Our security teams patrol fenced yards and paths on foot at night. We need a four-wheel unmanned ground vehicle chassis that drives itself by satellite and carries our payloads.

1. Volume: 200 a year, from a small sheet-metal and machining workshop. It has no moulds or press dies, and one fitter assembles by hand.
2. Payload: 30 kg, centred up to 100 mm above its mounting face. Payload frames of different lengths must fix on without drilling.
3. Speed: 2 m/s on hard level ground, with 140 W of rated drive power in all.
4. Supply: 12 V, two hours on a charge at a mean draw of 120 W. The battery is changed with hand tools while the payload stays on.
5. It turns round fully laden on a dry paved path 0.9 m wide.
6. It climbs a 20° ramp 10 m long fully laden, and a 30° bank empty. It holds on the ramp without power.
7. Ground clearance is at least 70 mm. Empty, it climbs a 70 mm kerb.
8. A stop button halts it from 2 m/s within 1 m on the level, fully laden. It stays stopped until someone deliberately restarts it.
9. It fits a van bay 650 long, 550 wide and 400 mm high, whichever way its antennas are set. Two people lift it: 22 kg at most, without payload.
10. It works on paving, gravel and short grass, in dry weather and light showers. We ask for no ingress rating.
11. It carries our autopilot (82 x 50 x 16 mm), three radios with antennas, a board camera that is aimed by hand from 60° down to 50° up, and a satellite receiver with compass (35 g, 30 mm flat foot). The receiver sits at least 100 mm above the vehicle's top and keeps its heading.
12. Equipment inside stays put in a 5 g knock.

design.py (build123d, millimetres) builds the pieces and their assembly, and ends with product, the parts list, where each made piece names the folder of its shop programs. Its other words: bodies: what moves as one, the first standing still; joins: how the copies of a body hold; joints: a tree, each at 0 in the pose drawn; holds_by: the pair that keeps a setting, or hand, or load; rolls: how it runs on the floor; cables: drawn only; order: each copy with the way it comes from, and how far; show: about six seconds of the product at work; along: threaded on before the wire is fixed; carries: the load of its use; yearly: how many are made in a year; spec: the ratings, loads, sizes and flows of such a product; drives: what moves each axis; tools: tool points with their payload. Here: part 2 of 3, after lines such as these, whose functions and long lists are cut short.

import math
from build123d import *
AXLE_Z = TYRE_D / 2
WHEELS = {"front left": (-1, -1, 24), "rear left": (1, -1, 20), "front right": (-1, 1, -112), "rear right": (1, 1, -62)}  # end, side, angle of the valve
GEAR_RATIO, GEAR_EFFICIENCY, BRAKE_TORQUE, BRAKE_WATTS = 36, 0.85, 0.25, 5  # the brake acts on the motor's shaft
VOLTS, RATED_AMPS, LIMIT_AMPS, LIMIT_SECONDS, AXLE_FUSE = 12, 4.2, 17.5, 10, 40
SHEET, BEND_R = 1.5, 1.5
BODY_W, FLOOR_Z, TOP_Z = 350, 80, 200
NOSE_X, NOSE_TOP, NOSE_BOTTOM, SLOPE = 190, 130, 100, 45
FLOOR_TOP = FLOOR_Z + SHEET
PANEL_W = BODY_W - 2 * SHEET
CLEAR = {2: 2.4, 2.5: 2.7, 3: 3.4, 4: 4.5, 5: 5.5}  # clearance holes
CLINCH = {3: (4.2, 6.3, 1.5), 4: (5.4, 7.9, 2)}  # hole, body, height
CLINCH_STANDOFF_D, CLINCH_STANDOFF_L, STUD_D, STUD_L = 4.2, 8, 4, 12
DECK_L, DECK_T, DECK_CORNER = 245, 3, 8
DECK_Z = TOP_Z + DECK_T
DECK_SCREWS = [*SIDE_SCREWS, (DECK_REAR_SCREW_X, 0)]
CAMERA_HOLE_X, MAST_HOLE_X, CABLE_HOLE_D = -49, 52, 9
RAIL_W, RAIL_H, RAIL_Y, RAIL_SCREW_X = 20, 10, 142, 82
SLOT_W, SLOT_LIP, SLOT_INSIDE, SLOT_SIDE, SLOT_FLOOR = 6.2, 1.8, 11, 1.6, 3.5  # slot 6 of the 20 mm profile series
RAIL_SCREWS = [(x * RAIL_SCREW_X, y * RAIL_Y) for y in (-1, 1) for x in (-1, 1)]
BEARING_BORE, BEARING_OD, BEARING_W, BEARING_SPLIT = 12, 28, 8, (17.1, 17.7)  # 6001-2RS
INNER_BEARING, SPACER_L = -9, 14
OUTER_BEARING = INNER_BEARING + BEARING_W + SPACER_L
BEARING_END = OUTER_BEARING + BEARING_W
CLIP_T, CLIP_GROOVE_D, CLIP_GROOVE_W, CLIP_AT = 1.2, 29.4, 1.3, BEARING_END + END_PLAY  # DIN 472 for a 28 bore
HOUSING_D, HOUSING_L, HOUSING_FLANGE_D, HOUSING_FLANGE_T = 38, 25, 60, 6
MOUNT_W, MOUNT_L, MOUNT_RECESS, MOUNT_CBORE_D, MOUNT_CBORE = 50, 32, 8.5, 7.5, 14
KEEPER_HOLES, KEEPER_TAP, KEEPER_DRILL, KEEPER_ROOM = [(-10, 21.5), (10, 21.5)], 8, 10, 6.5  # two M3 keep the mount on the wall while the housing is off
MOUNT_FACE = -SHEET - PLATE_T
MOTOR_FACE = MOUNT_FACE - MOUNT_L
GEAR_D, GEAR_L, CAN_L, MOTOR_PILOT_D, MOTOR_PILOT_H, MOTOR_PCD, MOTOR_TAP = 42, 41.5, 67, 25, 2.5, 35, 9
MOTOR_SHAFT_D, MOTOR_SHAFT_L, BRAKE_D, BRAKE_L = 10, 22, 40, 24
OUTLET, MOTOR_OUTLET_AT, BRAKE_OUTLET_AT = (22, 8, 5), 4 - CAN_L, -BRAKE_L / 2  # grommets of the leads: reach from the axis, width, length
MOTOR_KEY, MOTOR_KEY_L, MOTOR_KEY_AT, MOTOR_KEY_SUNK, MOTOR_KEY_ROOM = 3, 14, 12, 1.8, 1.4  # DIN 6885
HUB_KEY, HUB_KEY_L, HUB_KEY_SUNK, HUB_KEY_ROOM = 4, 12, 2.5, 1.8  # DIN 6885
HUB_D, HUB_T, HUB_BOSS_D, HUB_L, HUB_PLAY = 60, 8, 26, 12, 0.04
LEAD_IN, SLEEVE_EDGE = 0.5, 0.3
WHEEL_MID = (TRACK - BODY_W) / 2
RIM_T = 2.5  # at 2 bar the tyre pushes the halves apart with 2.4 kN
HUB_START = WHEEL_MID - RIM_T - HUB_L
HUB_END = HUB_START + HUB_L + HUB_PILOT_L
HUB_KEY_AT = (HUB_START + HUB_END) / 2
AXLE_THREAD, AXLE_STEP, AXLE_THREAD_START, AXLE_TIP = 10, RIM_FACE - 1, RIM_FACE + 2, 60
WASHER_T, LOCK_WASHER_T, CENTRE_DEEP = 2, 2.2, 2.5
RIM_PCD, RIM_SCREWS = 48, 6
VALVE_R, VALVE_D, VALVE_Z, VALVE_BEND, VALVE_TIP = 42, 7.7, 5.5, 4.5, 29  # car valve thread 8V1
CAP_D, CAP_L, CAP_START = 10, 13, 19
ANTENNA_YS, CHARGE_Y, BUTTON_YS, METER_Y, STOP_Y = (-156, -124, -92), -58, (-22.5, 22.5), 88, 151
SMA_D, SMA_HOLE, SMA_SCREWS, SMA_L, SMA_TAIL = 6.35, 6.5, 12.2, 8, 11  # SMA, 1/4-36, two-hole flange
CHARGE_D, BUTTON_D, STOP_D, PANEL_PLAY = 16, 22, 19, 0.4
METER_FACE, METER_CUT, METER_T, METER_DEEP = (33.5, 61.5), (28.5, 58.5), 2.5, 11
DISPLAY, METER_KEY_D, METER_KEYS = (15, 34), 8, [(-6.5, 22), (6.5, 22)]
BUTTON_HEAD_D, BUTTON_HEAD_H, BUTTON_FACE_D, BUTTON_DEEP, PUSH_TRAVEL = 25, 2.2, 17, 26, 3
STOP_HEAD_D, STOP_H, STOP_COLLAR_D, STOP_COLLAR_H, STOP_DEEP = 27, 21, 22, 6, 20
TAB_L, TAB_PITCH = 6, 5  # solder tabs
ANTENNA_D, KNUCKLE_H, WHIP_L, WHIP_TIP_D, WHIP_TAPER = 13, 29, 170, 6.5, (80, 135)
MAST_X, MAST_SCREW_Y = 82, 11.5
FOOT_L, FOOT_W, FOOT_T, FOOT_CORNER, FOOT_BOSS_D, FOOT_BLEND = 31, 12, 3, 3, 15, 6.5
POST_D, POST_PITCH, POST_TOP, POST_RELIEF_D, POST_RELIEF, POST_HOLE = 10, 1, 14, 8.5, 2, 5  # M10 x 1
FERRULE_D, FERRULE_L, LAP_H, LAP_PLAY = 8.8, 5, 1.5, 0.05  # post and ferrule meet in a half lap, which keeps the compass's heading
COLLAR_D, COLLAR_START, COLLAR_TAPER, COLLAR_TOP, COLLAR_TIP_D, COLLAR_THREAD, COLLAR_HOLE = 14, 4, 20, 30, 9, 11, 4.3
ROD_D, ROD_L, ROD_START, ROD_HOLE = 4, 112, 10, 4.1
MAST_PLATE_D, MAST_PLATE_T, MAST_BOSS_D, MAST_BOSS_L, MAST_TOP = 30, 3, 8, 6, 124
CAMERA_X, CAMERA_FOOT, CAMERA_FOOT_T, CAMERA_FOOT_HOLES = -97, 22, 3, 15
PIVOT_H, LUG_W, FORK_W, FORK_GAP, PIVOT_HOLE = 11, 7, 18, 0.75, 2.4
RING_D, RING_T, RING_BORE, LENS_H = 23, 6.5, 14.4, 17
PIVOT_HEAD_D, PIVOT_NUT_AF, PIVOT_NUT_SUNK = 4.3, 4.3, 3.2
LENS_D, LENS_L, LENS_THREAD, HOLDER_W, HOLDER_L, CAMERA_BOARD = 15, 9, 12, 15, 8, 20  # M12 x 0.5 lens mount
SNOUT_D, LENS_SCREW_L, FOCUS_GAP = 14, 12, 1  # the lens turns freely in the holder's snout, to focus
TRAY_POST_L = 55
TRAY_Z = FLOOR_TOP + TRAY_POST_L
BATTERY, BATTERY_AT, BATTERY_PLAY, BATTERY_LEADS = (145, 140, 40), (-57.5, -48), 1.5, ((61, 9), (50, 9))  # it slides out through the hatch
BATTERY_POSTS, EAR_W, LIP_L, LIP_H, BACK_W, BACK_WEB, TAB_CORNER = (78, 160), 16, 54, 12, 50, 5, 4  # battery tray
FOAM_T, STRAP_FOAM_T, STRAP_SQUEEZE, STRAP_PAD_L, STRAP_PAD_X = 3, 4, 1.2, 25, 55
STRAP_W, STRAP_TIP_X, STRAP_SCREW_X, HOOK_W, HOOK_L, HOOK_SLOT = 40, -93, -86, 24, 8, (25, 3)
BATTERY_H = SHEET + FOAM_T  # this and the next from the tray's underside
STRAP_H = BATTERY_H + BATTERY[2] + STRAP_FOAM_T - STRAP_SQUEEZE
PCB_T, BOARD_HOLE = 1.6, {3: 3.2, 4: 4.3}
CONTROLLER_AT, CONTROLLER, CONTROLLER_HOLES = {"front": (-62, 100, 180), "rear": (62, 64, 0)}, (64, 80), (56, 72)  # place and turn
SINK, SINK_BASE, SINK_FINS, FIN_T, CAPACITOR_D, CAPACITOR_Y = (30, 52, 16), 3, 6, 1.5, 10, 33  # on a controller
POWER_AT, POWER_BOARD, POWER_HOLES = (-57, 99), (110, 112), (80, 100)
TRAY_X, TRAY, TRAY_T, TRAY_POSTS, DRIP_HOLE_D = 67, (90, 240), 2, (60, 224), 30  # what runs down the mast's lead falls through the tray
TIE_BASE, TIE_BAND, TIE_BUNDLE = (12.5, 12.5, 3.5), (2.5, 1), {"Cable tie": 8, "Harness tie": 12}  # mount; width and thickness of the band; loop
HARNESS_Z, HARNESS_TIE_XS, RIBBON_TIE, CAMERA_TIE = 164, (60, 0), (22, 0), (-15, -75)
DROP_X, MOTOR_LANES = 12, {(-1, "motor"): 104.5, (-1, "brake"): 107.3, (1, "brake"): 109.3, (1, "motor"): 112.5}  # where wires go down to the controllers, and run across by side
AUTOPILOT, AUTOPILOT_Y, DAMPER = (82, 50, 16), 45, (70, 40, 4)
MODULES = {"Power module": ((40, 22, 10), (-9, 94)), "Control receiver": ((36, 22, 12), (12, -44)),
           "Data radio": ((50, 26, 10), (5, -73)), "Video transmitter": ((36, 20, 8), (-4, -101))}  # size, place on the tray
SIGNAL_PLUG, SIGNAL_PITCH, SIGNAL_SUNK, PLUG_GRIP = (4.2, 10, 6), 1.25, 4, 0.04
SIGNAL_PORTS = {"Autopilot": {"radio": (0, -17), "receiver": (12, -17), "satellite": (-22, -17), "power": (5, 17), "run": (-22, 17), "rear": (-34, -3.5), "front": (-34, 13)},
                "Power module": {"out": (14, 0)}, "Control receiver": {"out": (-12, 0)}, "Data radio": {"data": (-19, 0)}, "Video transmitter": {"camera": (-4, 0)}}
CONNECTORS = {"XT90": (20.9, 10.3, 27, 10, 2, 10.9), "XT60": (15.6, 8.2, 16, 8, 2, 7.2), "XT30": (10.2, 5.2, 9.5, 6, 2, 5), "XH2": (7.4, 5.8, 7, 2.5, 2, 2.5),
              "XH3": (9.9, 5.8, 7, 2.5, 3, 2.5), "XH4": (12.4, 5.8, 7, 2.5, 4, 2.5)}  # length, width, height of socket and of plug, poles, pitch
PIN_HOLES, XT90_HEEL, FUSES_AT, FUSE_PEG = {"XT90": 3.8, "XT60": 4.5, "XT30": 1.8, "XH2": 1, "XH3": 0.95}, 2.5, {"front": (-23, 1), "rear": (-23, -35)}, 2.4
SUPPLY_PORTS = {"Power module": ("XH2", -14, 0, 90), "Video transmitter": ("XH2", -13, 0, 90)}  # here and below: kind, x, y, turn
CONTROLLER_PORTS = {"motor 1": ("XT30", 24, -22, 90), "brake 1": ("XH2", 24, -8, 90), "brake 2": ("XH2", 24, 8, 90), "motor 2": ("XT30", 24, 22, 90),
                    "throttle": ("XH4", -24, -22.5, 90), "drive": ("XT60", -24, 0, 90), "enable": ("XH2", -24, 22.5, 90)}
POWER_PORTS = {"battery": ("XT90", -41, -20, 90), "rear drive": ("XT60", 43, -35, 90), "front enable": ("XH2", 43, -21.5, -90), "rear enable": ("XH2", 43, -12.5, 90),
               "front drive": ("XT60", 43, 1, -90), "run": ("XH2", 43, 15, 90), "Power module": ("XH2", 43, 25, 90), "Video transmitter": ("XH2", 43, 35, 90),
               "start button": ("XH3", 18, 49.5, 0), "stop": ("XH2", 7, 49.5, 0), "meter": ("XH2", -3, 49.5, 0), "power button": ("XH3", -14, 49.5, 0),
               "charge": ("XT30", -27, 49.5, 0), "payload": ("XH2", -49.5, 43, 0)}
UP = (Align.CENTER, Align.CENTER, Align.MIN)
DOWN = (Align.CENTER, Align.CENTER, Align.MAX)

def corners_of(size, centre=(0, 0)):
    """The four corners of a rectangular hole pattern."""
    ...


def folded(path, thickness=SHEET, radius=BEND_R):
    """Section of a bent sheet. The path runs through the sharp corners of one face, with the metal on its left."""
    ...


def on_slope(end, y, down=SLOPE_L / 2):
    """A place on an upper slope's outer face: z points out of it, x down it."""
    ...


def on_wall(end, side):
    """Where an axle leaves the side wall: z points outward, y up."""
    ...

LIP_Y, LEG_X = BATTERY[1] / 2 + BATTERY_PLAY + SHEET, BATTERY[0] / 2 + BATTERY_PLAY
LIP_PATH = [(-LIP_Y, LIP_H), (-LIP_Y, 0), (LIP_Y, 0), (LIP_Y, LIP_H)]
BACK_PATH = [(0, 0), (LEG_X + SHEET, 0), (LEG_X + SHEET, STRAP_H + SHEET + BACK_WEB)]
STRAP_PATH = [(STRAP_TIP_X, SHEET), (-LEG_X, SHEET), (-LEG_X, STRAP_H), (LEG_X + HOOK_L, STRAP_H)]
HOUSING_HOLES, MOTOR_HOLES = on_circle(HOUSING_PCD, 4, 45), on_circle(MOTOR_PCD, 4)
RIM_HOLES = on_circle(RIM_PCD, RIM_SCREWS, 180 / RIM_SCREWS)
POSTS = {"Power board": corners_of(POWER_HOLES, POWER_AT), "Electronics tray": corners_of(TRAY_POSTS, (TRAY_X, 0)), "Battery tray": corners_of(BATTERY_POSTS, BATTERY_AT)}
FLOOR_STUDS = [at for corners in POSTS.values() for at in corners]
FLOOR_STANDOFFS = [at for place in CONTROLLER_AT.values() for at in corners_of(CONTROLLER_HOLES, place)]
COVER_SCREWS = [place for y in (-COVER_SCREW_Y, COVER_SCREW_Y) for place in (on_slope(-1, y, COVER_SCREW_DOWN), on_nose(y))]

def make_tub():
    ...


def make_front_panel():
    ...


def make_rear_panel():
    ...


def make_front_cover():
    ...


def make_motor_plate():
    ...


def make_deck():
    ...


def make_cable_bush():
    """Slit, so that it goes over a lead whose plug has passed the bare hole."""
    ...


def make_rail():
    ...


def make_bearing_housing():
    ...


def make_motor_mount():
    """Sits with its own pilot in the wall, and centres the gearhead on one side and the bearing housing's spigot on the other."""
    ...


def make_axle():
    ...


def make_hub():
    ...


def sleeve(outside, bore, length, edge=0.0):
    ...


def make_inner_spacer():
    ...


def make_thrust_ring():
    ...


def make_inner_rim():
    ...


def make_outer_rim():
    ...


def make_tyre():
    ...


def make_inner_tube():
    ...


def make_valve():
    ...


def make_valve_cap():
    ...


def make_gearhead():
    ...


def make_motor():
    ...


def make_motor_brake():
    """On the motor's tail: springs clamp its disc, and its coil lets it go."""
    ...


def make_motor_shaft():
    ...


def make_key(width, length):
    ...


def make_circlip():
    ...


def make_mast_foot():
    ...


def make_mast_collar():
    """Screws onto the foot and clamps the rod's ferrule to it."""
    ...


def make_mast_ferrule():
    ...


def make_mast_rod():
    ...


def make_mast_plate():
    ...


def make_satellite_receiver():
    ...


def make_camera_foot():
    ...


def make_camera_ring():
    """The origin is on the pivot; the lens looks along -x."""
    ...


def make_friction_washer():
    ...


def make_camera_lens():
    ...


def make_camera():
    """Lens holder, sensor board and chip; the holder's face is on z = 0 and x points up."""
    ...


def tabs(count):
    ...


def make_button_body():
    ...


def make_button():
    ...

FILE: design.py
def make_stop_body():
    with BuildPart() as body:
        Cylinder(STOP_COLLAR_D / 2, STOP_COLLAR_H, align=UP)
        chamfer(body.edges().sort_by(Axis.Z)[-1], LEAD_IN)
        Cylinder(STOP_D / 2, 12, align=DOWN)
        Cylinder(STOP_D / 2 - 1, STOP_DEEP, align=DOWN)
        with Locations(*[(x, y, -STOP_DEEP) for x, y in tabs(2)]):
            Box(2.8, 0.5, TAB_L, align=DOWN)
        with Locations((0, 0, STOP_COLLAR_H)):
            Hole(8.1, 8)
    return body.part


def make_stop_head():
    neck = STOP_COLLAR_H + PUSH_TRAVEL
    with BuildPart() as head:
        with BuildSketch(Plane.XZ) as section:
            Polygon((0, 2), (8, 2), (8, neck), (12, neck), (12, neck + 3), (10.5, neck + 4), (STOP_HEAD_D / 2, neck + 6), (STOP_HEAD_D / 2, STOP_H - 1), (6, STOP_H), (0, STOP_H), align=None)
            fillet(section.vertices().group_by(Axis.X)[-1], 1.8)
        revolve(axis=Axis.Z)
    return head.part


def make_charge_socket():
    with BuildPart() as socket:
        with Locations((0, 0, 1.2)):
            Cylinder(10, 2.8, align=UP)  # flange, on the cap's tether ring
            Cylinder(CHARGE_D / 2, 10, align=UP)
            Cylinder(CHARGE_D / 2, 12, align=DOWN)
        with Locations((0, 0, 11.2)):
            Hole(6.6, 9)
        with Locations(*[(x, y, -10.8 - TAB_L) for x, y in tabs(2)]):
            Cylinder(1, TAB_L + 19, align=UP)
    return socket.part


def make_socket_cap():
    with BuildPart() as cap:
        with Locations((0, 0, 5)):
            Cylinder(9.5, 8.5, align=UP)
        with Locations((0, 0, 10.5)):
            Cylinder(10, 3, align=UP)
        fillet(cap.edges().sort_by(Axis.Z)[-1], 0.8)
        Cylinder(10.5, 1.2, align=UP)
        with BuildLine() as tether:
            Spline((8, -2, 11.8), (19, -4, 9.5), (27, 0, 6), (19, 4, 2.6), (11.6, 2, 1.5), tangents=((1, -0.2, 0), (-1, -0.2, 0)))
        with BuildSketch(Plane(tether.line @ 0, z_dir=tether.line % 0)):
            Circle(1.2)
        sweep(path=tether.line)
        with Locations((11.3, 2, 0)):
            Box(2.2, 3.4, 3, align=UP)
        Cylinder(CHARGE_D / 2, 11.2, align=UP, mode=Mode.SUBTRACT)
    return cap.part


def make_meter():
    case = (METER_CUT[0] - 0.4, METER_CUT[1] - 0.4)
    with BuildPart() as meter:
        with BuildSketch():
            RectangleRounded(*METER_FACE, 2)
        extrude(amount=METER_T)
        Box(*case, METER_DEEP, align=DOWN)
        with BuildSketch(Plane.YZ):
            for s in (-1, 1):
                Polygon(*[(s * (case[1] / 2 + y), z) for y, z in ((-0.5, -SHEET), (-0.5, -8), (0.7, -SHEET))[::s]], align=None)
        extrude(amount=4, both=True)  # catches behind the panel
        with BuildSketch(Plane.XY.offset(METER_T)):
            Rectangle(*DISPLAY)
            with Locations(*METER_KEYS):
                Circle(METER_KEY_D / 2)
        extrude(amount=-1, mode=Mode.SUBTRACT)
        with Locations(*[(x, y, -METER_DEEP) for x, y in tabs(2)]):
            Box(2.8, 0.5, TAB_L, align=DOWN)
    return meter.part


def make_meter_key():
    with BuildPart() as key:
        Cylinder(METER_KEY_D / 2, 1.3, align=UP)
        fillet(key.edges().sort_by(Axis.Z)[-1], 0.3)
    return key.part


def make_antenna_socket():
    with BuildPart() as socket:
        with BuildSketch(Plane.XY.offset(-SHEET)):
            SlotOverall(SMA_SCREWS + 5, 7.5)
            with Locations((-SMA_SCREWS / 2, 0), (SMA_SCREWS / 2, 0)):
                Circle(2.5 / 2, mode=Mode.SUBTRACT)
        extrude(amount=-2.5)
        with Locations((0, 0, -SHEET)):
            Cylinder(SMA_D / 2, SMA_L + SHEET, align=UP)
            Cylinder(2.2, SMA_TAIL - SHEET, align=DOWN)
    return socket.part


def make_antenna_base():
    with BuildPart() as base:
        with BuildSketch(Plane.XY.offset(2)):
            RegularPolygon(5.5, 12)
        extrude(amount=7)
        with Locations((0, 0, 9)):
            Cylinder(ANTENNA_D / 2 - 0.3, 12, align=UP)
        with BuildSketch(Plane.XZ):
            with Locations((0, KNUCKLE_H - 5)):
                SlotCenterToCenter(10, 9, rotation=90)
        extrude(amount=2.5, both=True)
        with Locations(Location((0, 0, KNUCKLE_H), (90, 0, 0))):
            Cylinder(1.5, ANTENNA_D - 1)
        Hole(SMA_D / 2, SMA_L)
    return base.part


def make_whip():
    """The origin is on the knuckle."""
    r, tip = ANTENNA_D / 2, WHIP_TIP_D / 2
    with BuildPart() as whip:
        with BuildSketch(Plane.XZ):
            with BuildLine():
                Polyline((0, WHIP_L), (0, 0), (r - 0.3, 0), (r - 0.3, 8), (r, 8), (r, WHIP_TAPER[0]))
                Spline((r, WHIP_TAPER[0]), (tip + 0.3, WHIP_TAPER[1]), tangents=((0, 1), (-0.01, 1)))
                Polyline((tip + 0.3, WHIP_TAPER[1]), (tip, WHIP_L - 15), (tip + 0.2, WHIP_L - 15), (tip, WHIP_L - tip))
                RadiusArc((tip, WHIP_L - tip), (0, WHIP_L), -tip)
            make_face()
        revolve(axis=Axis.Z)
        Sphere(r - 0.3)
        with Locations((0, 0, 6)):
            Box(2 * ANTENNA_D, 5.1, 2 * ANTENNA_D, align=DOWN, mode=Mode.SUBTRACT)
        with Locations(Rot(90, 0, 0)):
            Hole(1.55)
    return whip.part


# ---------------------------------------------------------------- battery, boards and tray
def make_slab(length, width, thickness, corner=0.0):
    with BuildPart() as slab:
        Box(length, width, thickness, align=UP)
        if corner:
            fillet(slab.edges().filter_by(Axis.Z), corner)
    return slab.part


def make_battery_pad():
    return make_slab(BATTERY[0] - 4, BATTERY[1] - 4, FOAM_T, 3)


def make_strap_pad():
    return make_slab(STRAP_PAD_L, STRAP_W, STRAP_FOAM_T, 3)


def make_damping_pad():
    return make_slab(*DAMPER, 3)


def make_battery():
    with BuildPart() as battery:
        Box(*BATTERY, align=UP)
        fillet(battery.edges(), 4)
    return battery.part


def battery_tray_floor():
    """What stays flat: it ends short of the bends, and has four ears for the pillars and a tongue for the strap."""
    short = BEND_R + 2 * SHEET
    with BuildSketch(mode=Mode.PRIVATE) as floor:
        RectangleRounded(2 * (LEG_X + SHEET - short), 2 * (LIP_Y - short), TAB_CORNER)
        with Locations((-BATTERY_POSTS[0] / 2, 0), (BATTERY_POSTS[0] / 2, 0)):
            RectangleRounded(EAR_W, BATTERY_POSTS[1] + EAR_W, TAB_CORNER)
        RectangleRounded(-STRAP_TIP_X, STRAP_W, TAB_CORNER, align=(Align.MAX, Align.CENTER))
        with Locations(*corners_of(BATTERY_POSTS)):
            Circle(CLEAR[4] / 2, mode=Mode.SUBTRACT)
        with Locations((STRAP_SCREW_X, 0)):
            Circle(CLINCH[4][0] / 2, mode=Mode.SUBTRACT)
    return floor.sketch


def make_battery_tray():
    with BuildPart() as tray:
        extrude(battery_tray_floor(), amount=SHEET)
        with BuildSketch(Plane.YZ):
            add(folded(LIP_PATH))
        extrude(amount=LIP_L / 2, both=True)
        fillet(tray.edges().filter_by(Axis.Y).group_by(Axis.Z)[-1], TAB_CORNER)
        with BuildSketch(Plane.XZ):
            add(folded(BACK_PATH))
        extrude(amount=BACK_W / 2, both=True)
        fillet(tray.edges().filter_by(Axis.X).group_by(Axis.Z)[-1], TAB_CORNER)
        with Locations((LEG_X, 0, STRAP_H + SHEET)):
            Box(4 * SHEET, *HOOK_SLOT, align=DOWN, mode=Mode.SUBTRACT)
    return tray.part


def make_battery_strap():
    """Hooks into the tray's back, and is drawn down by one screw behind the hatch."""
    with BuildPart() as strap:
        with BuildSketch(Plane.XZ):
            add(folded(STRAP_PATH))
        extrude(amount=STRAP_W / 2, both=True)
        with Locations(*[(LEG_X - BATTERY_PLAY, side * (HOOK_W + STRAP_W) / 2, STRAP_H) for side in (-1, 1)]):
            Box(2 * HOOK_L, STRAP_W, 4 * SHEET, align=(Align.MIN, Align.CENTER, Align.CENTER), mode=Mode.SUBTRACT)
        tips = strap.edges().filter_by(Axis.Z).group_by(Axis.X)
        fillet(tips[0] + tips[-1], TAB_CORNER)
        with Locations((STRAP_SCREW_X, 0)):
            Hole(CLEAR[5] / 2)
    return strap.part


def pole_offsets(kind):
    poles, pitch = CONNECTORS[kind][4:]
    return [(k - (poles - 1) / 2) * pitch for k in range(poles)]


def pin_holes(kind, x, y, turn):
    return [(x + offset * math.cos(math.radians(turn)), y + offset * math.sin(math.radians(turn))) for offset in pole_offsets(kind)]


def socket_place(kind, x, y, turn):
    """On a board's top face. The XT90 lies on its side, with its mouth toward the hatch."""
    upright = Location((x, y), turn)
    return upright * Location((0, -XT90_HEEL, CONNECTORS[kind][1] / 2), (-90, 0, 0)) if kind == "XT90" else upright


def make_power_board():
    with BuildPart() as board:
        with BuildSketch():
            RectangleRounded(*POWER_BOARD, 2)
            for holes, d in ((corners_of(POWER_HOLES), BOARD_HOLE[4]), (FUSES_AT.values(), FUSE_PEG), *[(pin_holes(*port), PIN_HOLES[port[0]]) for port in POWER_PORTS.values()]):
                with Locations(*holes):
                    Circle(d / 2, mode=Mode.SUBTRACT)
        extrude(amount=PCB_T)
    return board.part


def make_motor_controller():
    with BuildPart() as controller:
        add(make_slab(*CONTROLLER, PCB_T, 2))
        with Locations(*corners_of(CONTROLLER_HOLES)):
            Hole(BOARD_HOLE[3] / 2)
        with Locations((0, -CAPACITOR_Y, PCB_T), (0, CAPACITOR_Y, PCB_T)):
            Cylinder(CAPACITOR_D / 2, SINK[2], align=UP)
        for port in CONTROLLER_PORTS.values():
            add(Pos(0, 0, PCB_T) * socket_place(*port) * make_board_socket(port[0]))
    return controller.part


def make_controller_sink():
    with BuildPart() as sink:
        Box(*SINK[:2], SINK_BASE, align=UP)
        with GridLocations((SINK[0] - FIN_T) / (SINK_FINS - 1), 0, SINK_FINS, 1):
            Box(FIN_T, *SINK[1:], align=UP)
    return sink.part


def make_electronics_tray():
    with BuildPart() as tray:
        with BuildSketch():
            RectangleRounded(*TRAY, 6)
            with Locations(*corners_of(TRAY_POSTS)):
                Circle(CLEAR[4] / 2, mode=Mode.SUBTRACT)
            with Locations((MAST_HOLE_X - TRAY_X, 0)):
                Circle(DRIP_HOLE_D / 2, mode=Mode.SUBTRACT)
        extrude(amount=TRAY_T)
    return tray.part


def make_module(name, size, aerial=False):
    """A cased board with sockets in its top, and a coaxial socket at its rear end if it is a radio."""
    with BuildPart() as module:
        Box(*size, align=UP)
        fillet(module.edges().filter_by(Axis.Z), size[1] / 10)
        chamfer(module.edges().group_by(Axis.Z)[-1], 0.8)
        with Locations(*[(x, y, size[2]) for x, y in SIGNAL_PORTS[name].values()]):
            Box(SIGNAL_PLUG[0] - PLUG_GRIP, SIGNAL_PLUG[1] - PLUG_GRIP, SIGNAL_SUNK, align=DOWN, mode=Mode.SUBTRACT)
        if name in SUPPLY_PORTS:
            add(Pos(0, 0, size[2]) * socket_place(*SUPPLY_PORTS[name]) * make_board_socket(SUPPLY_PORTS[name][0]))
        if aerial:
            with Locations(Location((size[0] / 2, 0, size[2] / 2), (0, 90, 0))):
                Cylinder(SMA_D / 2, 4, align=UP)
    return module.part


def keyed_outline(length, width):
    """A connector's plan: two corners at one end are cut, so that it mates one way only."""
    with BuildSketch(mode=Mode.PRIVATE) as outline:
        Rectangle(length, width)
        chamfer(outline.vertices().group_by(Axis.X)[0], width / 4)
    return outline.sketch


def make_board_socket(kind):
    length, width, height = CONNECTORS[kind][:3]
    with BuildPart() as socket:
        extrude(keyed_outline(length, width), amount=height)
        extrude(Pos(0, 0, height) * keyed_outline(length - 1.6 - PLUG_GRIP, width - 1.6 - PLUG_GRIP), amount=-height / 2, mode=Mode.SUBTRACT)
    return socket.part


def make_cable_plug(kind):
    length, width, height, grip = CONNECTORS[kind][:4]
    with BuildPart() as plug:
        extrude(Pos(0, 0, height) * keyed_outline(length, width), amount=grip)
        extrude(Pos(0, 0, height) * keyed_outline(length - 1.6, width - 1.6), amount=-height / 2)
    return plug.part


def tie_height(name):
    """From the face that a tie's mount sticks to, to the middle of its bundle."""
    return TIE_BASE[2] + TIE_BAND[1] / 2 + TIE_BUNDLE[name] / 2


def make_tie(name):
    """A cable tie in its mount; the bundle runs along x."""
    with BuildPart() as tie:
        Box(*TIE_BASE, align=UP)
        chamfer(tie.edges().group_by(Axis.Z)[-1], TIE_BASE[2] / 2)
        with BuildSketch(Plane.YZ):
            with Locations((0, tie_height(name))):
                Circle(TIE_BUNDLE[name] / 2 + TIE_BAND[1])
                Circle(TIE_BUNDLE[name] / 2, mode=Mode.SUBTRACT)
        extrude(amount=TIE_BAND[0] / 2, both=True)
    return tie.part


# ---------------------------------------------------------------- standard fasteners
def make_cap_screw(d, length):
    head, key = {2: (3.8, 1.5), 4: (7, 3), 5: (8.5, 4)}[d]
    with BuildPart() as screw:
        Cylinder(head / 2, d, align=UP)
        chamfer(screw.edges().sort_by(Axis.Z)[-1], d / 10)
        Cylinder(d / 2, length, align=DOWN)
        with BuildSketch(Plane.XY.offset(d)):
            RegularPolygon(key / 2, 6, major_radius=False)
        extrude(amount=-0.55 * d, mode=Mode.SUBTRACT)
    return screw.part


def make_button_screw(d, length):
    head, height, key = {2.5: (4.7, 1.4, 1.5), 3: (5.7, 1.65, 2), 4: (7.6, 2.2, 2.5)}[d]
    with BuildPart() as screw:
        with BuildSketch(Plane.XZ):
            with BuildLine():
                Polyline((0.6 * key, height), (0, height), (0, -length), (d / 2, -length), (d / 2, 0), (head / 2, 0), (head / 2, 0.15 * height))
                RadiusArc((head / 2, 0.15 * height), (0.6 * key, height), -0.6 * head)
            make_face()
        revolve(axis=Axis.Z)
        with BuildSketch(Plane.XY.offset(height)):
            RegularPolygon(key / 2, 6, major_radius=False)
        extrude(amount=-0.6 * height, mode=Mode.SUBTRACT)
    return screw.part


def make_countersunk_screw(d, length):
    head, key = {4: (8.96, 2.5)}[d]
    with BuildPart() as screw:
        Cone(d / 2, head / 2, (head - d) / 2, align=DOWN)
        Cylinder(d / 2, length, align=DOWN)
        with BuildSketch():
            RegularPolygon(key / 2, 6, major_radius=False)
        extrude(amount=-0.4 * d, mode=Mode.SUBTRACT)
    return screw.part


def make_nut(d, flats, height, collar=0.0):
    with BuildPart() as nut:
        with BuildSketch():
            RegularPolygon(flats / 2, 6, major_radius=False)
        extrude(amount=height)
        if collar:  # holds the nylon insert
            Cylinder(0.47 * flats, height + collar, align=UP)
            fillet(nut.edges().sort_by(Axis.Z)[-1], collar / 3)
        Hole(d / 2)
    return nut.part


def make_lock_washer():
    with BuildPart() as washer:
        add(sleeve(18.1, 10.2, LOCK_WASHER_T))
        with Locations(Location((7, 0, LOCK_WASHER_T / 2), (30, 0, 0))):
            Box(9, 0.5, 4 * LOCK_WASHER_T, mode=Mode.SUBTRACT)
    return washer.part


def make_clinch_nut(d):
    hole, body, height = CLINCH[d]
    with BuildPart() as nut:
        Cylinder(body / 2, height, align=UP)
        Cylinder(hole / 2, 0.9, align=DOWN)
        Hole(d / 2)
    return nut.part


def make_stud():
    with BuildPart() as stud:
        Cylinder(STUD_D / 2, STUD_L, align=UP)
    return stud.part


def make_tray_post():
    with BuildPart() as post:
        with BuildSketch():
            RegularPolygon(7 / 2, 6, major_radius=False)
        extrude(amount=TRAY_POST_L)
        with Locations((0, 0, 0), (0, 0, TRAY_POST_L)):
            Hole(STUD_D / 2, STUD_L)
    return post.part


# ---------------------------------------------------------------- where the parts sit
FLIP = Rot(180, 0, 0)
DRIVES = [on_wall(end, side) for end, side, _ in WHEELS.values()]
AXLES = [drive * Rot(0, 0, turn) for drive, (_, _, turn) in zip(DRIVES, WHEELS.values())]
MOTORS = [drive * Location((0, 0, MOTOR_FACE - GEAR_L), (0, 0, 180 * (end * side < 0))) for drive, (end, side, _) in zip(DRIVES, WHEELS.values())]  # leads toward the body's middle
RIMS = [axle * Pos(0, 0, WHEEL_MID) for axle in AXLES]
PLATES = [drive * Pos(0, 0, MOUNT_FACE) if end * side < 0 else drive * Pos(0, 0, -SHEET) * Rot(0, 180, 0) for drive, (end, side, _) in zip(DRIVES, WHEELS.values())]
ANTENNAS = [on_slope(1, y) for y in ANTENNA_YS]
KNUCKLES = [place * Pos(0, 0, KNUCKLE_H) * Rot(0, -SLOPE, 0) for place in ANTENNAS]
POWER_BUTTON, START_BUTTON = [on_slope(1, y) for y in BUTTON_YS]
CHARGE, METER, STOP = on_slope(1, CHARGE_Y), on_slope(1, METER_Y), on_slope(1, STOP_Y)
BEHIND = Pos(0, 0, -SHEET) * FLIP  # on a sheet's inner face
MAST = Pos(MAST_X, 0, DECK_Z)
PIVOT = Pos(CAMERA_X, 0, DECK_Z + PIVOT_H)
LENS = PIVOT * Pos(0, 0, LENS_H) * Rot(0, -90, 0)
CAMERA_PLUG = LENS * Pos(CAMERA_BOARD / 2 - SIGNAL_PLUG[0] / 2, 0, -RING_T / 2 - HOLDER_L - PCB_T) * FLIP
CONTROLLERS = {axle: Location((x, y, FLOOR_Z + CLINCH_STANDOFF_L), (0, 0, turn)) for axle, (x, y, turn) in CONTROLLER_AT.items()}
POWER, PACK, SHELF = Pos(*POWER_AT, TRAY_Z), Pos(*BATTERY_AT, TRAY_Z), Pos(TRAY_X, 0, TRAY_Z + TRAY_T)
UNITS = {"Autopilot": (AUTOPILOT, SHELF * Pos(0, AUTOPILOT_Y, DAMPER[2])), **{name: (size, SHELF * Pos(*at)) for name, (size, at) in MODULES.items()}}
SIGNALS = {(name, port): place * Pos(x, y, size[2] - SIGNAL_SUNK) for name, (size, place) in UNITS.items() for port, (x, y) in SIGNAL_PORTS[name].items()}
SOCKETS = {("Power board", name): (port[0], POWER * Pos(0, 0, PCB_T) * socket_place(*port)) for name, port in POWER_PORTS.items()}
PLUGGED = {**{key: socket for key, socket in SOCKETS.items() if key[1] != "payload"},  # the 12 V payload outlet stays free
           **{(axle, name): (port[0], place * Pos(0, 0, PCB_T) * socket_place(*port)) for axle, place in CONTROLLERS.items() for name, port in CONTROLLER_PORTS.items()},
           **{(name, "supply"): (port[0], UNITS[name][1] * Pos(0, 0, UNITS[name][0][2]) * socket_place(*port)) for name, port in SUPPLY_PORTS.items()}}


def placed(places, piece):
    return [place * piece for place in places]


def shifted(places, *spots):
    """Each spot, given as a point or a Location, on each place."""
    return [place * (spot if isinstance(spot, Location) else Pos(*spot)) for place in places for spot in spots]


def at_height(points, z):
    return [Pos(x, y, z) for x, y in points]


def of_kind(connectors, kind):
    return [place for its_kind, place in connectors.values() if its_kind == kind]


if __name__ == "__main__":
    bearings = shifted(DRIVES, (0, 0, INNER_BEARING), (0, 0, OUTER_BEARING))
    mast_screws = shifted([MAST], (0, -MAST_SCREW_Y), (0, MAST_SCREW_Y))
    assembly = Compound(children=[
        Location() * make_tub(),  # Tub-1
        Location() * make_front_panel(),  # Front panel-1
        Location() * make_rear_panel(),  # Rear panel-1
        *placed(PLATES, make_motor_plate()),  # Motor plate
        Location() * make_front_cover(),  # Front cover-1
        *placed(shifted(COVER_SCREWS, (0, 0, SHEET)), make_button_screw(3, 6)),  # Cover screw
        *placed(shifted(COVER_SCREWS, BEHIND) + shifted(at_height(DECK_SCREWS, TOP_Z), BEHIND) + shifted(mast_screws, Pos(0, 0, -DECK_T) * FLIP), make_clinch_nut(3)),  # Clinch nut M3
        *placed(shifted([*at_height(RAIL_SCREWS, TOP_Z), PACK * Pos(STRAP_SCREW_X, 0)], FLIP), make_clinch_nut(4)),  # Clinch nut M4
        *placed(at_height(FLOOR_STUDS, FLOOR_Z), make_stud()),  # Floor stud
        *placed(at_height(FLOOR_STANDOFFS, FLOOR_Z), sleeve(CLINCH_STANDOFF_D, 3, CLINCH_STANDOFF_L)),  # Floor standoff
        Pos(0, 0, TOP_Z) * make_deck(),  # Deck-1
        *placed(at_height(DECK_SCREWS, DECK_Z), make_button_screw(3, 8)),  # Deck screw
        *placed(at_height([(0, -RAIL_Y), (0, RAIL_Y)], DECK_Z), make_rail()),  # Rail
        *placed(at_height(RAIL_SCREWS, DECK_Z + SLOT_FLOOR), make_countersunk_screw(4, 10)),  # Rail screw
        *placed(shifted(DRIVES, (0, 0, MOUNT_FACE)), make_motor_mount()),  # Motor mount
        *placed(shifted(DRIVES, *KEEPER_HOLES), make_button_screw(3, 10)),  # Keeper screw
        *placed(shifted(DRIVES, (0, 0, MOTOR_FACE)), make_gearhead()),  # Gearhead
        *placed(MOTORS, make_motor()),  # Motor
        *placed(shifted(MOTORS, (0, 0, -CAN_L)), make_motor_brake()),  # Motor brake
        *placed(shifted(AXLES, (0, 0, MOTOR_FACE)), make_motor_shaft()),  # Gearhead shaft
        *placed(shifted(AXLES, Location((MOTOR_SHAFT_D / 2 - MOTOR_KEY_SUNK, 0, MOTOR_FACE + MOTOR_KEY_AT), (0, 90, 0))), make_key(MOTOR_KEY, MOTOR_KEY_L)),  # Motor key
        *placed(shifted(DRIVES, *at_height(MOTOR_HOLES, MOUNT_FACE - MOUNT_CBORE)), make_cap_screw(4, 25)),  # Motor screw
        *placed(DRIVES, make_bearing_housing()),  # Bearing housing
        *placed(shifted(DRIVES, *at_height(HOUSING_HOLES, HOUSING_FLANGE_T)), make_cap_screw(5, 20)),  # Housing screw
        *placed(bearings, sleeve(BEARING_OD, BEARING_SPLIT[1], BEARING_W, 0.3)),  # Bearing outer ring
        *placed(bearings, sleeve(BEARING_SPLIT[0], BEARING_BORE, BEARING_W)),  # Bearing inner ring
        *placed(shifted(AXLES, (0, 0, INNER_BEARING + BEARING_W)), make_inner_spacer()),  # Inner spacer
        *placed(shifted(DRIVES, (0, 0, CLIP_AT)), make_circlip()),  # Circlip
        *placed(AXLES, make_axle()),  # Axle
        *placed(shifted(AXLES, (0, 0, BEARING_END)), make_thrust_ring()),  # Thrust ring
        *placed(shifted(AXLES, Location((BEARING_BORE / 2 - HUB_KEY_SUNK, 0, HUB_KEY_AT), (0, 90, 0))), make_key(HUB_KEY, HUB_KEY_L)),  # Hub key
        *placed(shifted(AXLES, (0, 0, HUB_START)), make_hub()),  # Hub
        *placed(shifted(RIMS, FLIP), make_inner_rim()),  # Inner rim
        *placed(RIMS, make_outer_rim()),  # Outer rim
        *placed(RIMS, make_tyre()),  # Tyre
        *placed(RIMS, make_inner_tube()),  # Inner tube
        *placed(RIMS, make_valve()),  # Valve
        *placed(shifted(RIMS, (VALVE_R, 0, CAP_START)), make_valve_cap()),  # Valve cap
        *placed(shifted(RIMS, *at_height(RIM_HOLES, RIM_T)), make_cap_screw(4, 20)),  # Rim screw
        *placed(shifted(shifted(RIMS, *at_height(RIM_HOLES, -RIM_T - HUB_T)), FLIP), make_nut(4, 7, 3.2, 1.8)),  # Rim nut
        *placed(shifted(AXLES, (0, 0, HUB_END)), sleeve(20, 10.5, WASHER_T)),  # Axle washer
        *placed(shifted(AXLES, (0, 0, HUB_END + WASHER_T)), make_lock_washer()),  # Lock washer
        *placed(shifted(AXLES, (0, 0, HUB_END + WASHER_T + LOCK_WASHER_T)), make_nut(AXLE_THREAD, 16, 8.4, 3)),  # Axle nut

        MAST * make_mast_foot(),  # Mast foot-1
        *placed(shifted(mast_screws, (0, 0, FOOT_T)), make_button_screw(3, 8)),  # Mast screw
        MAST * Pos(0, 0, COLLAR_START) * make_mast_collar(),  # Mast collar-1
        MAST * Pos(0, 0, POST_TOP - LAP_H) * make_mast_ferrule(),  # Mast ferrule-1
        MAST * Pos(0, 0, ROD_START) * make_mast_rod(),  # Mast rod-1
        MAST * Pos(0, 0, MAST_TOP) * make_mast_plate(),  # Mast plate-1
        MAST * Pos(0, 0, MAST_TOP) * make_satellite_receiver(),  # Satellite receiver-1
        Pos(CAMERA_X, 0, DECK_Z) * make_camera_foot(),  # Camera foot-1
        PIVOT * make_camera_ring(),  # Camera ring-1
        PIVOT * Location((0, -LUG_W / 2 - FORK_GAP, 0), (-90, 0, 0)) * make_friction_washer(),  # Friction washer-1
        PIVOT * Location((0, LUG_W / 2, 0), (-90, 0, 0)) * make_cap_screw(2, 12),  # Pivot screw-1
        PIVOT * Location((0, PIVOT_NUT_SUNK - FORK_W / 2, 0), (90, 0, 90)) * make_nut(2, 4, 1.6, 0.6),  # Pivot nut-1
        LENS * Pos(0, 0, RING_T / 2 + FOCUS_GAP) * make_camera_lens(),  # Camera lens-1
        LENS * Pos(0, 0, -RING_T / 2) * make_camera(),  # Camera-1
        CAMERA_PLUG * make_slab(*SIGNAL_PLUG),  # Camera plug-1
        *placed(ANTENNAS, make_antenna_socket()),  # Antenna socket
        *placed(shifted(ANTENNAS, (-SMA_SCREWS / 2, 0), (SMA_SCREWS / 2, 0)), make_button_screw(2.5, 5)),  # Socket screw
        *placed(ANTENNAS, make_antenna_base()),  # Antenna base
        *placed(KNUCKLES, make_whip()),  # Antenna whip
        CHARGE * make_charge_socket(),  # Charge socket-1
        CHARGE * make_socket_cap(),  # Socket cap-1
        CHARGE * BEHIND * make_nut(CHARGE_D, 19, 3),  # Charge socket nut-1
        POWER_BUTTON * make_button_body(),  # Push switch-1
        POWER_BUTTON * make_button(),  # Push button-1
        POWER_BUTTON * BEHIND * make_nut(BUTTON_D, 25, 3),  # Push switch nut-1
        START_BUTTON * make_button_body(),  # Start switch-1
        START_BUTTON * make_button(),  # Start button-1
        START_BUTTON * BEHIND * make_nut(BUTTON_D, 25, 3),  # Start switch nut-1
        METER * make_meter(),  # Battery meter-1
        METER * Pos(0, 0, METER_T - 1) * make_slab(*DISPLAY, 0.8),  # Meter display-1
        *placed(shifted([METER], *at_height(METER_KEYS, METER_T - 1)), make_meter_key()),  # Meter key
        STOP * make_stop_body(),  # Stop switch-1
        STOP * make_stop_head(),  # Stop button-1
        STOP * BEHIND * make_nut(STOP_D, 22, 3),  # Stop switch nut-1
        PACK * make_battery_tray(),  # Battery tray-1
        PACK * Pos(0, 0, SHEET) * make_battery_pad(),  # Battery pad-1
        PACK * Pos(0, 0, BATTERY_H) * make_battery(),  # Battery-1
        *placed(shifted([PACK], *at_height([(-STRAP_PAD_X, 0), (STRAP_PAD_X, 0)], STRAP_H - STRAP_FOAM_T)), make_strap_pad()),  # Strap pad
        PACK * make_battery_strap(),  # Battery strap-1
        PACK * Pos(STRAP_SCREW_X, 0, 2 * SHEET) * make_button_screw(4, 6),  # Strap screw-1
        *placed(CONTROLLERS.values(), make_motor_controller()),  # Motor controller
        *placed(shifted(CONTROLLERS.values(), (0, 0, PCB_T)), make_controller_sink()),  # Controller sink
        *placed(at_height(FLOOR_STANDOFFS, FLOOR_Z + CLINCH_STANDOFF_L + PCB_T), make_button_screw(3, 8)),  # Board screw
        POWER * make_power_board(),  # Power board-1
        *placed(of_kind(SOCKETS, "XT90"), make_board_socket("XT90")),  # XT90 socket
        *placed(of_kind(SOCKETS, "XT60"), make_board_socket("XT60")),  # XT60 socket
        *placed(of_kind(SOCKETS, "XT30"), make_board_socket("XT30")),  # XT30 socket
        *placed(of_kind(SOCKETS, "XH2"), make_board_socket("XH2")),  # XH2 socket
        *placed(of_kind(SOCKETS, "XH3"), make_board_socket("XH3")),  # XH3 socket
        *placed(of_kind(PLUGGED, "XT90"), make_cable_plug("XT90")),  # XT90 plug
        *placed(of_kind(PLUGGED, "XT60"), make_cable_plug("XT60")),  # XT60 plug
        *placed(of_kind(PLUGGED, "XT30"), make_cable_plug("XT30")),  # XT30 plug
        *placed(of_kind(PLUGGED, "XH2"), make_cable_plug("XH2")),  # XH2 plug
        *placed(of_kind(PLUGGED, "XH3"), make_cable_plug("XH3")),  # XH3 plug
        *placed(of_kind(PLUGGED, "XH4"), make_cable_plug("XH4")),  # XH4 plug
        *placed(at_height(FLOOR_STUDS, FLOOR_TOP), make_tray_post()),  # Tray post
        Pos(TRAY_X, 0, TRAY_Z) * make_electronics_tray(),  # Electronics tray-1
        *placed([screw for corners, t in zip(POSTS.values(), (PCB_T, TRAY_T, SHEET)) for screw in at_height(corners, TRAY_Z + t)], make_button_screw(4, 10)),  # Tray screw
        SHELF * Pos(0, AUTOPILOT_Y) * make_damping_pad(),  # Damping pad-1
        UNITS["Autopilot"][1] * make_module("Autopilot", AUTOPILOT),  # Autopilot-1
        UNITS["Power module"][1] * make_module("Power module", UNITS["Power module"][0]),  # Power module-1
        UNITS["Control receiver"][1] * make_module("Control receiver", UNITS["Control receiver"][0], aerial=True),  # Control receiver-1
        UNITS["Data radio"][1] * make_module("Data radio", UNITS["Data radio"][0], aerial=True),  # Data radio-1
        UNITS["Video transmitter"][1] * make_module("Video transmitter", UNITS["Video transmitter"][0], aerial=True),  # Video transmitter-1
        *placed(SIGNALS.values(), make_slab(*SIGNAL_PLUG)),  # Signal plug
        *placed(at_height([(CAMERA_HOLE_X, 0), (MAST_HOLE_X, 0)], TOP_Z), make_cable_bush()),  # Cable bush
        *placed([Pos(*RIBBON_TIE, TOP_Z) * FLIP, Pos(*CAMERA_TIE, TOP_Z) * Rot(0, 0, 90) * FLIP], make_tie("Cable tie")),  # Cable tie
        *placed([Location((x, PANEL_W / 2, HARNESS_Z), (90, 0, 0)) for x in HARNESS_TIE_XS], make_tie("Harness tie")),  # Harness tie
    ])


# ---------------------------------------------------------------- wiring
def terminal(place, point, way=(0, 0, 1), body="body"):
    """A wire's end: its body, its point, and the way in which the wire leaves."""
    at = (place * Pos(*point)).position
    return body, at, ((place * Pos(*point) * Pos(*way)).position - at).normalized()


def plug_poles(board, port):
    kind, place = PLUGGED[board, port]
    return [terminal(place, (offset, 0, sum(CONNECTORS[kind][2:4]))) for offset in pole_offsets(kind)]


def plug_middle(board, port):
    """Where a sheathed cable meets its plug."""
    kind, place = PLUGGED[board, port]
    return terminal(place, (0, 0, sum(CONNECTORS[kind][2:4])))


def signal_poles(unit, port, count=1, pitch=SIGNAL_PITCH):
    return [terminal(SIGNALS[unit, port], (0, (k - (count - 1) / 2) * pitch, SIGNAL_PLUG[2])) for k in range(count)]


def panel_poles(place, deep, count):
    return [terminal(place, (x, y, -deep - TAB_L), (0, 0, -1)) for x, y in tabs(count)]


def lead(d, finish, start, reach, corners, end, end_reach):
    """A wire that leaves each end straight, and runs through the corners with round bends."""
    points = [start[1], start[1] + start[2] * reach, *[Vector(*c) for c in corners], *[end[1] + end[2] * end_reach] * bool(end_reach), end[1]]
    ways = [(b - a).normalized() for a, b in zip(points, points[1:])]
    needs = [0, *[math.tan(math.radians(u.get_angle(v)) / 2) for u, v in zip(ways, ways[1:])], 0]
    radii = [min(6 * d, 0.97 * (b - a).length / max(m + n, 0.01)) for a, b, m, n in zip(points, points[1:], needs, needs[1:])]
    through = [(start[0], points[0], ways[0])]
    for k, corner in enumerate(points[1:-1]):
        cut = min(radii[k], radii[k + 1]) * needs[k + 1]
        through += [("body", corner - ways[k] * cut, ways[k]), ("body", corner + ways[k + 1] * cut, ways[k + 1])] if cut > 0.1 else []
    through.append((end[0], points[-1], ways[-1]))
    return {"d": d, "finish": finish, "through": [[body, [round(v, 2) for v in at], [round(v, 3) for v in way]] for body, at, way in through]}


def loom(d, finishes, starts, reach, corners, ends, end_reach):
    """Wires that run one above the other, the first lowest."""
    steps = [(k - (len(starts) - 1) / 2) * d * 1.2 for k in range(len(starts))]
    return [lead(d, finish, start, reach + step / start[2].Z, [(x, y, z + step) for x, y, z in corners], end, end_reach + step)
            for finish, start, end, step in zip(finishes, starts, ends, steps)]


def arch(d, finish, start, z, corners, end, end_z):
    """A wire between two upright plugs: it leaves one at the height z, and comes over the other at end_z."""
    return lead(d, finish, start, z - start[1].Z, corners, end, end_z - end[1].Z)


def battery_leads():
    """Out of the pack's front, and in a bow behind the hatch to its plug."""
    for finish, (y, z), pole, reach in zip((BLACK, RED), BATTERY_LEADS, plug_poles("Power board", "battery"), (22, 29)):
        start = terminal(PACK, (-BATTERY[0] / 2, y, BATTERY_H + z), (-1, 0, 0))
        yield lead(BATTERY_WIRE, finish, start, reach, [], pole, reach + pole[1].X - start[1].X)


def controller_leads(axle):
    """Supply, enable and throttle go down side by side, between power board and tray."""
    for d, port, high, low in ((MAIN_WIRE, "drive", 176, 127), (PANEL_WIRE, "enable", 158, 108)):
        for finish, start, end in zip((BLACK, RED), plug_poles("Power board", f"{axle} {port}"), plug_poles(axle, port)):
            yield arch(d, finish, start, high, [(DROP_X, end[1].Y, z) for z in (high, low)], end, low)
    (start,), end, high, low = signal_poles("Autopilot", axle), plug_middle(axle, "throttle"), 171, 112
    along = [(start[1].X, end[1].Y, high)] if axle == "front" else []
    yield arch(SIGNAL_CABLE, BLACK, start, high, [*along, *[(DROP_X, end[1].Y, z) for z in (high, low)]], end, low)


def motor_leads(name, motor):
    """A motor's pair and its brake's pair run across the body, each in its own lane, to their axle's controller."""
    end, side, _ = WHEELS[name]
    axle, channel = name.split()[0], 1 if end * side < 0 else 2
    for d, what, at, z in ((MOTOR_WIRE, "motor", MOTOR_OUTLET_AT, 116), (PANEL_WIRE, "brake", BRAKE_OUTLET_AT - CAN_L, AXLE_Z)):
        lane = end * MOTOR_LANES[side, what]
        for finish, plug, up in zip((BLACK, RED), plug_poles(axle, f"{what} {channel}"), (-0.55 * d, 0.55 * d)):
            start = terminal(motor, (OUTLET[0], end * side * up, at), (1, 0, 0))
            yield lead(d, finish, start, abs(start[1].X - lane), [(lane, plug[1].Y, z + up)], plug, z + up - plug[1].Z)


def panel_loom(d, finishes, starts, reach, corners, turn, column, port):
    """From the rear panel to the right wall, where it turns at that x and z into the harness, and from there to the power board."""
    ends, y = plug_poles("Power board", port)[::-1], PANEL_W / 2 - tie_height("Harness tie") + column * CHARGE_WIRE
    along = [(turn[0], y, turn[1]), (HARNESS_TIE_XS[0] + 12, y, HARNESS_Z), (ends[0][1].X + 12, y, HARNESS_Z)]
    return loom(d, finishes, starts, reach, [*corners, *along], ends, HARNESS_Z - ends[0][1].Z)


def supply_loom(name, z, corners):
    starts, ends = plug_poles("Power board", name)[::-1], plug_poles(name, "supply")[::-1]
    return loom(PANEL_WIRE, (RED, BLACK), starts, z - starts[0][1].Z, [(x, y, z) for x, y in corners], ends, z - ends[0][1].Z)


def mast_lead(k, pole):
    """One third of the flat lead. It sags to drip under its hole; its loop behind the tie lets the deck lift 150 mm before it is unplugged."""
    (x, y), z, off = RIBBON_TIE, TOP_Z - tie_height("Cable tie"), k * 2
    outside = [(MAST_X + 16, 4 + off, 274), (MAST_X - 2 + 0.7 * off, 7 + off, 252), (MAST_HOLE_X, off, 216)]
    sag = [(MAST_HOLE_X, off, 165), (MAST_HOLE_X - 15, off, 165), (MAST_HOLE_X - 15, y + off, z)]
    return lead(RIBBON, BLACK, terminal(MAST, (24, off, MAST_TOP + 7.4), (0, 0, -1)), 30, [*outside, *sag, (-35 + off, y + off, z), (-35 + off, pole[1].Y, z)], pole, z - pole[1].Z)


def camera_lead(k, finish, pole):
    """A bight before the tie pays out as the camera tilts; the loop behind it sags to drip, and lets the deck lift."""
    (x, y), z, off = CAMERA_TIE, TOP_Z - tie_height("Cable tie"), k * SIGNAL_PITCH
    bight = [(CAMERA_HOLE_X + k, -off, 210), (CAMERA_HOLE_X + k, -off, z + off), (-90, -25, z + off), (x, y + 30, z + off)]
    loop = [(x, y - 53, z + off), (-75, -128, 160 + off), (-60, -160, 160 + off), (30, -130, 172 + off)]  # beside the battery
    return lead(CAMERA_WIRE, finish, terminal(CAMERA_PLUG, (0, off, SIGNAL_PLUG[2]), body="camera"), 14, bight + loop, pole, 24 + off)


RED, BLACK, YELLOW, WHITE, COAX = "red plastic", "black rubber", "yellow plastic", "white plastic", "#b9764a plastic"
BATTERY_WIRE, MAIN_WIRE, MOTOR_WIRE, CHARGE_WIRE = 5.5, 4, 2.8, 2  # over the insulation of 6, 4, 1.5 and 0.75 mm2
PANEL_WIRE, CAMERA_WIRE = 1.6, 1  # AWG 22 for XH contacts, AWG 28 for GH contacts
SIGNAL_CABLE, COAX_D, RIBBON = 3, 2.5, 2.2  # the round and the flat signal cables have cores of AWG 28
AERIALS = [terminal(UNITS[name][1], (UNITS[name][0][0] / 2 + 4, 0, UNITS[name][0][2] / 2), (1, 0, 0)) for name in ("Video transmitter", "Data radio", "Control receiver")]
SOCKET_TAILS = [terminal(place, (0, 0, -SMA_TAIL), (0, 0, -1)) for place in ANTENNAS]

# Rails
#   BAT      battery, 12 V 25 Ah, to the power board by XT90: 20 A at rated load, 75 A at most; charged through a 7.5 A fuse from the panel socket
#   DRIVE    one for each axle: BAT through a 40 A fuse and a 40 A relay to that axle's controller by XT60; 25 A in a laden turn on the spot, 35 A at most
#   ON       BAT through a 3 A fuse and the power button, 1.8 A: power module, video transmitter and camera, meter, and the relays' coils
#   SAFE     ON through the stop button's closed contact; it charges the controllers' capacitors through 47 ohm each before their relays close
#   RUN      SAFE through the start button, then held by a third relay: coils of the drive relays, and the autopilot's run input
#   BRAKE    BAT through a 3 A fuse and the third relay's other contact, 1.7 A: the controllers' enable inputs, which also feed their brake outputs
#   PAYLOAD  BAT through its own 2 A fuse and a fourth relay, whose coil is on ON: the 12 V outlet
#   5 V      power module, 2 A: autopilot, and from it satellite receiver, control receiver and data radio
# Motors: each has its own controller channel, two 1.5 mm2 wires and an XT30 plug. 0.58 ohm, 0.5 A free, 0.535 N m an ampere at the wheel: 1.9 N m at 4.2 A,
#   6.3 N m (a laden turn on dry paving) at 12.3 A, 9 N m at the channel's limit of 17.5 A. Each channel counts I2t at any current over 4.2 A, and trips at that of
#   10 s at the limit: its controller then stops both motors and closes their brakes, until the count has run down and the throttle is centred.
# Brakes: each has a controller's brake output and an XH2 plug. They close without current, and 0.5 s after the throttle is centred or lost;
# Stop button: it drops RUN, which opens both DRIVE relays and, by another contact, disables the controllers and closes the brakes. The autopilot stays on,
#   and disarms when its run input falls. Releasing the stop starts nothing: the start button must be pressed, and the autopilot armed again.
# Signals: a throttle cable from the autopilot to each controller; the run cable; ribbon from the satellite receiver; three wires from camera to transmitter;
#   a coaxial lead to each antenna.
cables = [
    *battery_leads(),
    *[wire for axle in CONTROLLERS for wire in controller_leads(axle)],
    *[wire for name, motor in zip(WHEELS, MOTORS) for wire in motor_leads(name, motor)],
    *panel_loom(PANEL_WIRE, (RED, WHITE, BLACK), panel_poles(START_BUTTON, BUTTON_DEEP, 3), 9, [(118, 60, 134)], (114, 146), -2, "start button"),
    *panel_loom(PANEL_WIRE, (YELLOW, YELLOW), panel_poles(STOP, STOP_DEEP, 2), 7, [], (116, 146), -1, "stop"),
    *panel_loom(PANEL_WIRE, (RED, BLACK), panel_poles(METER, METER_DEEP, 2), 16, [(126, 128, 143)], (119, 141), 0, "meter"),
    *panel_loom(PANEL_WIRE, (RED, WHITE, BLACK), panel_poles(POWER_BUTTON, BUTTON_DEEP, 3), 20, [(116, 20, 125)], (114, 130), 1, "power button"),
    *panel_loom(CHARGE_WIRE, (RED, BLACK), panel_poles(CHARGE, 10.8, 2), 32, [(110, -30, 133), (110, 100, 124)], (110, 122), 2, "charge"),
    *supply_loom("Power module", 165, []),
    *supply_loom("Video transmitter", 178, [(26, 134), (26, -80)]),
    arch(SIGNAL_CABLE, BLACK, plug_middle("Power board", "run"), 184, [], *signal_poles("Autopilot", "run"), 184),
    *[arch(SIGNAL_CABLE, BLACK, *signal_poles(unit, port), 174, [], *signal_poles("Autopilot", to), 174)
      for unit, port, to in (("Power module", "out", "power"), ("Control receiver", "out", "receiver"), ("Data radio", "data", "radio"))],
    *[lead(COAX_D, COAX, aerial, reach, [(aerial[1].X + reach, tail[1].Y, aerial[1].Z)], tail, 10) for aerial, tail, reach in zip(AERIALS, SOCKET_TAILS, (21, 13, 17))],
    *[mast_lead(k, pole) for k, pole in zip((1, 0, -1), signal_poles("Autopilot", "satellite", 3, 2))],
    *[camera_lead(*wire) for wire in zip((-1, 0, 1), (YELLOW, BLACK, RED), signal_poles("Video transmitter", "camera", 3))],
]


# ---------------------------------------------------------------- product
def copies(name, count, first=1):
    return [f"{name}-{k}" for k in range(first, first + count)]


def per_wheel(name, wheel, count):
    return copies(name, count, (wheel - 1) * count + 1)


def made(folder, material, finish, **more):
    return {"folder": folder, "material": material, "finish": finish, **more}


def bought(name, material, finish, grams, *threads, **more):
    return {"bought": name, "material": material, "finish": finish, "grams": grams, **({"threads": list(threads)} if threads else {}), **more}


def thread(male, d, pitch, start, end, at=(0, 0)):
    return {"male": male, "d": d, "pitch": pitch, "from": [*at, start], "to": [*at, end]}


def put(names, way, travel):
    return {"put": [names] if isinstance(names, str) else names, "from": list(way), "travel": travel}


def by_path(names, *moves):
    return {"put": [names] if isinstance(names, str) else names, "path": [list(move) for move in moves]}


def group(name, first, *steps):
    return {"group": name, "steps": [{"put": [first] if isinstance(first, str) else first}, *steps]}


def way_of(place, way=(0, 0, 1)):
    return Vector(*[round(v, 6) for v in terminal(place, (0, 0, 0), way)[2]])


TOP, UNDER, REAR, FRONT = Vector(0, 0, 1), way_of(FLIP), way_of(STOP), way_of(COVER_SCREWS[0])
AHEAD = Vector(-1, 0, 0)
NUMBERS = range(1, len(WHEELS) + 1)


def drive_steps(n):
    out = way_of(DRIVES[n - 1])
    end = list(WHEELS.values())[n - 1][0]
    inner, outer = ([f"Bearing outer ring-{k}", f"Bearing inner ring-{k}"] for k in (2 * n - 1, 2 * n))
    return [
        group(f"gear motor {n}", [f"Gearhead-{n}", f"Motor-{n}", f"Motor brake-{n}", f"Gearhead shaft-{n}"],
              put(f"Motor key-{n}", way_of(AXLES[n - 1], (1, 0, 0)), 10), put(f"Motor mount-{n}", out, 30), put(per_wheel("Motor screw", n, 4), out, 45)),
        by_path(f"@gear motor {n}", -out * 6, TOP * 7, (-end * 40, 0, 0), (-end * 35, 0, 25), -out * 14, TOP * 110), put(per_wheel("Keeper screw", n, 2), out, 20),
        group(f"bearing unit {n}", f"Axle-{n}", put(inner, out, 80), put(f"Inner spacer-{n}", out, 70), put(outer, out, 55),
              put(f"Bearing housing-{n}", -out, 65), put(f"Circlip-{n}", out, 45)),
        put(f"@bearing unit {n}", out, 40), put(per_wheel("Housing screw", n, 4), out, 30),
        put(f"Thrust ring-{n}", out, 45), put(f"Hub key-{n}", way_of(AXLES[n - 1], (1, 0, 0)), 10)]


def wheel_steps(n):
    out = way_of(DRIVES[n - 1])
    return [
        group(f"wheel {n}", f"Hub-{n}", put(f"Inner rim-{n}", out, 40), put([f"Tyre-{n}", f"Inner tube-{n}", f"Valve-{n}"], out, 70), put(f"Outer rim-{n}", out, 50),
              put(per_wheel("Rim screw", n, RIM_SCREWS), out, 45), put(per_wheel("Rim nut", n, RIM_SCREWS), -out, 35), put(f"Valve cap-{n}", out, 25)),
        put(f"@wheel {n}", out, 70), put(f"Axle washer-{n}", out, 40), put(f"Lock washer-{n}", out, 40), put(f"Axle nut-{n}", out, 40)]


def connector_names(connectors, what):
    kinds = [kind for kind, _ in connectors.values()]
    return {key: f"{kind} {what}-{kinds[:k + 1].count(kind)}" for k, (key, kind) in enumerate(zip(connectors, kinds))}


def plugs_on(*units):
    """The battery's plug goes in last of all."""
    return [name for (unit, port), name in PLUG_NAMES.items() if unit in units and port != "battery"]


SOCKET_NAMES, PLUG_NAMES = connector_names(SOCKETS, "socket"), connector_names(PLUGGED, "plug")
SOCKET_OWNERS = {**dict(zip(CONTROLLERS, copies("Motor controller", 2))), **{name: f"{name}-1" for name in SUPPLY_PORTS}}  # bought with their sockets
STEEL, BLACK_COAT, BLACK_ANODISE = "steel DC01", "#202226 paint", "#17181b"
GEAR_MOTOR = (f"planetary gear motor 42 mm, 12 V, 35 W, {GEAR_RATIO}:1, 173 rpm, 1.9 N m, gears for 12 N m peak, 10 mm keyed shaft, "
              f"with spring-applied brake {BRAKE_TORQUE} N m, released by {BRAKE_WATTS} W")
MOTOR_CONTROLLER = (f"dual brushed motor controller 7 to 30 V, 2 x 20 A, coated, pulse inputs with failsafe, current limit set to {LIMIT_AMPS} A, "
                    f"I2t overload cut-out set to {RATED_AMPS} A lasting and {LIMIT_SECONDS} s at the limit, overvoltage cut-out, enable input, two brake outputs")
TYRE = "pneumatic lug tyre 2.50-4 with inner tube and bent valve, 221 x 56, 75 kg at 2 bar"
PUSH_SWITCH = "ring-lit metal push switch 22 mm, short body, latching, 5 A, 12 V"
START_SWITCH = "ring-lit metal push switch 22 mm, short body, momentary, 5 A, 12 V"
STOP_SWITCH = "emergency stop button 19 mm, 27 mm metal head, twist release, 1 NC, 3 A"
ANTENNA = "whip antenna 6 dBi, 200 mm, SMA plug, friction knuckle"
CHARGE_SOCKET = "GX aviation connector, 16 mm panel socket, 2 pins, 7 A, with tethered cap"
BATTERY_METER = "battery meter 8 to 100 V, LCD, snap-in, 58.5 x 28.5"
CAMERA = "board camera 12 V 1 W, M12 lens"
CONNECTOR_NAMES = {"XT90": "XT90 connector, 45 A, 90 A peak", "XT60": "XT60 connector, 30 A, 60 A peak", "XT30": "XT30 connector, 15 A, 30 A peak",
                   **{f"XH{poles}": f"JST XH connector, {poles} poles, 3 A" for poles in (2, 3, 4)}}
SMA_PITCH, VALVE_PITCH = 25.4 / 36, 25.4 / 32
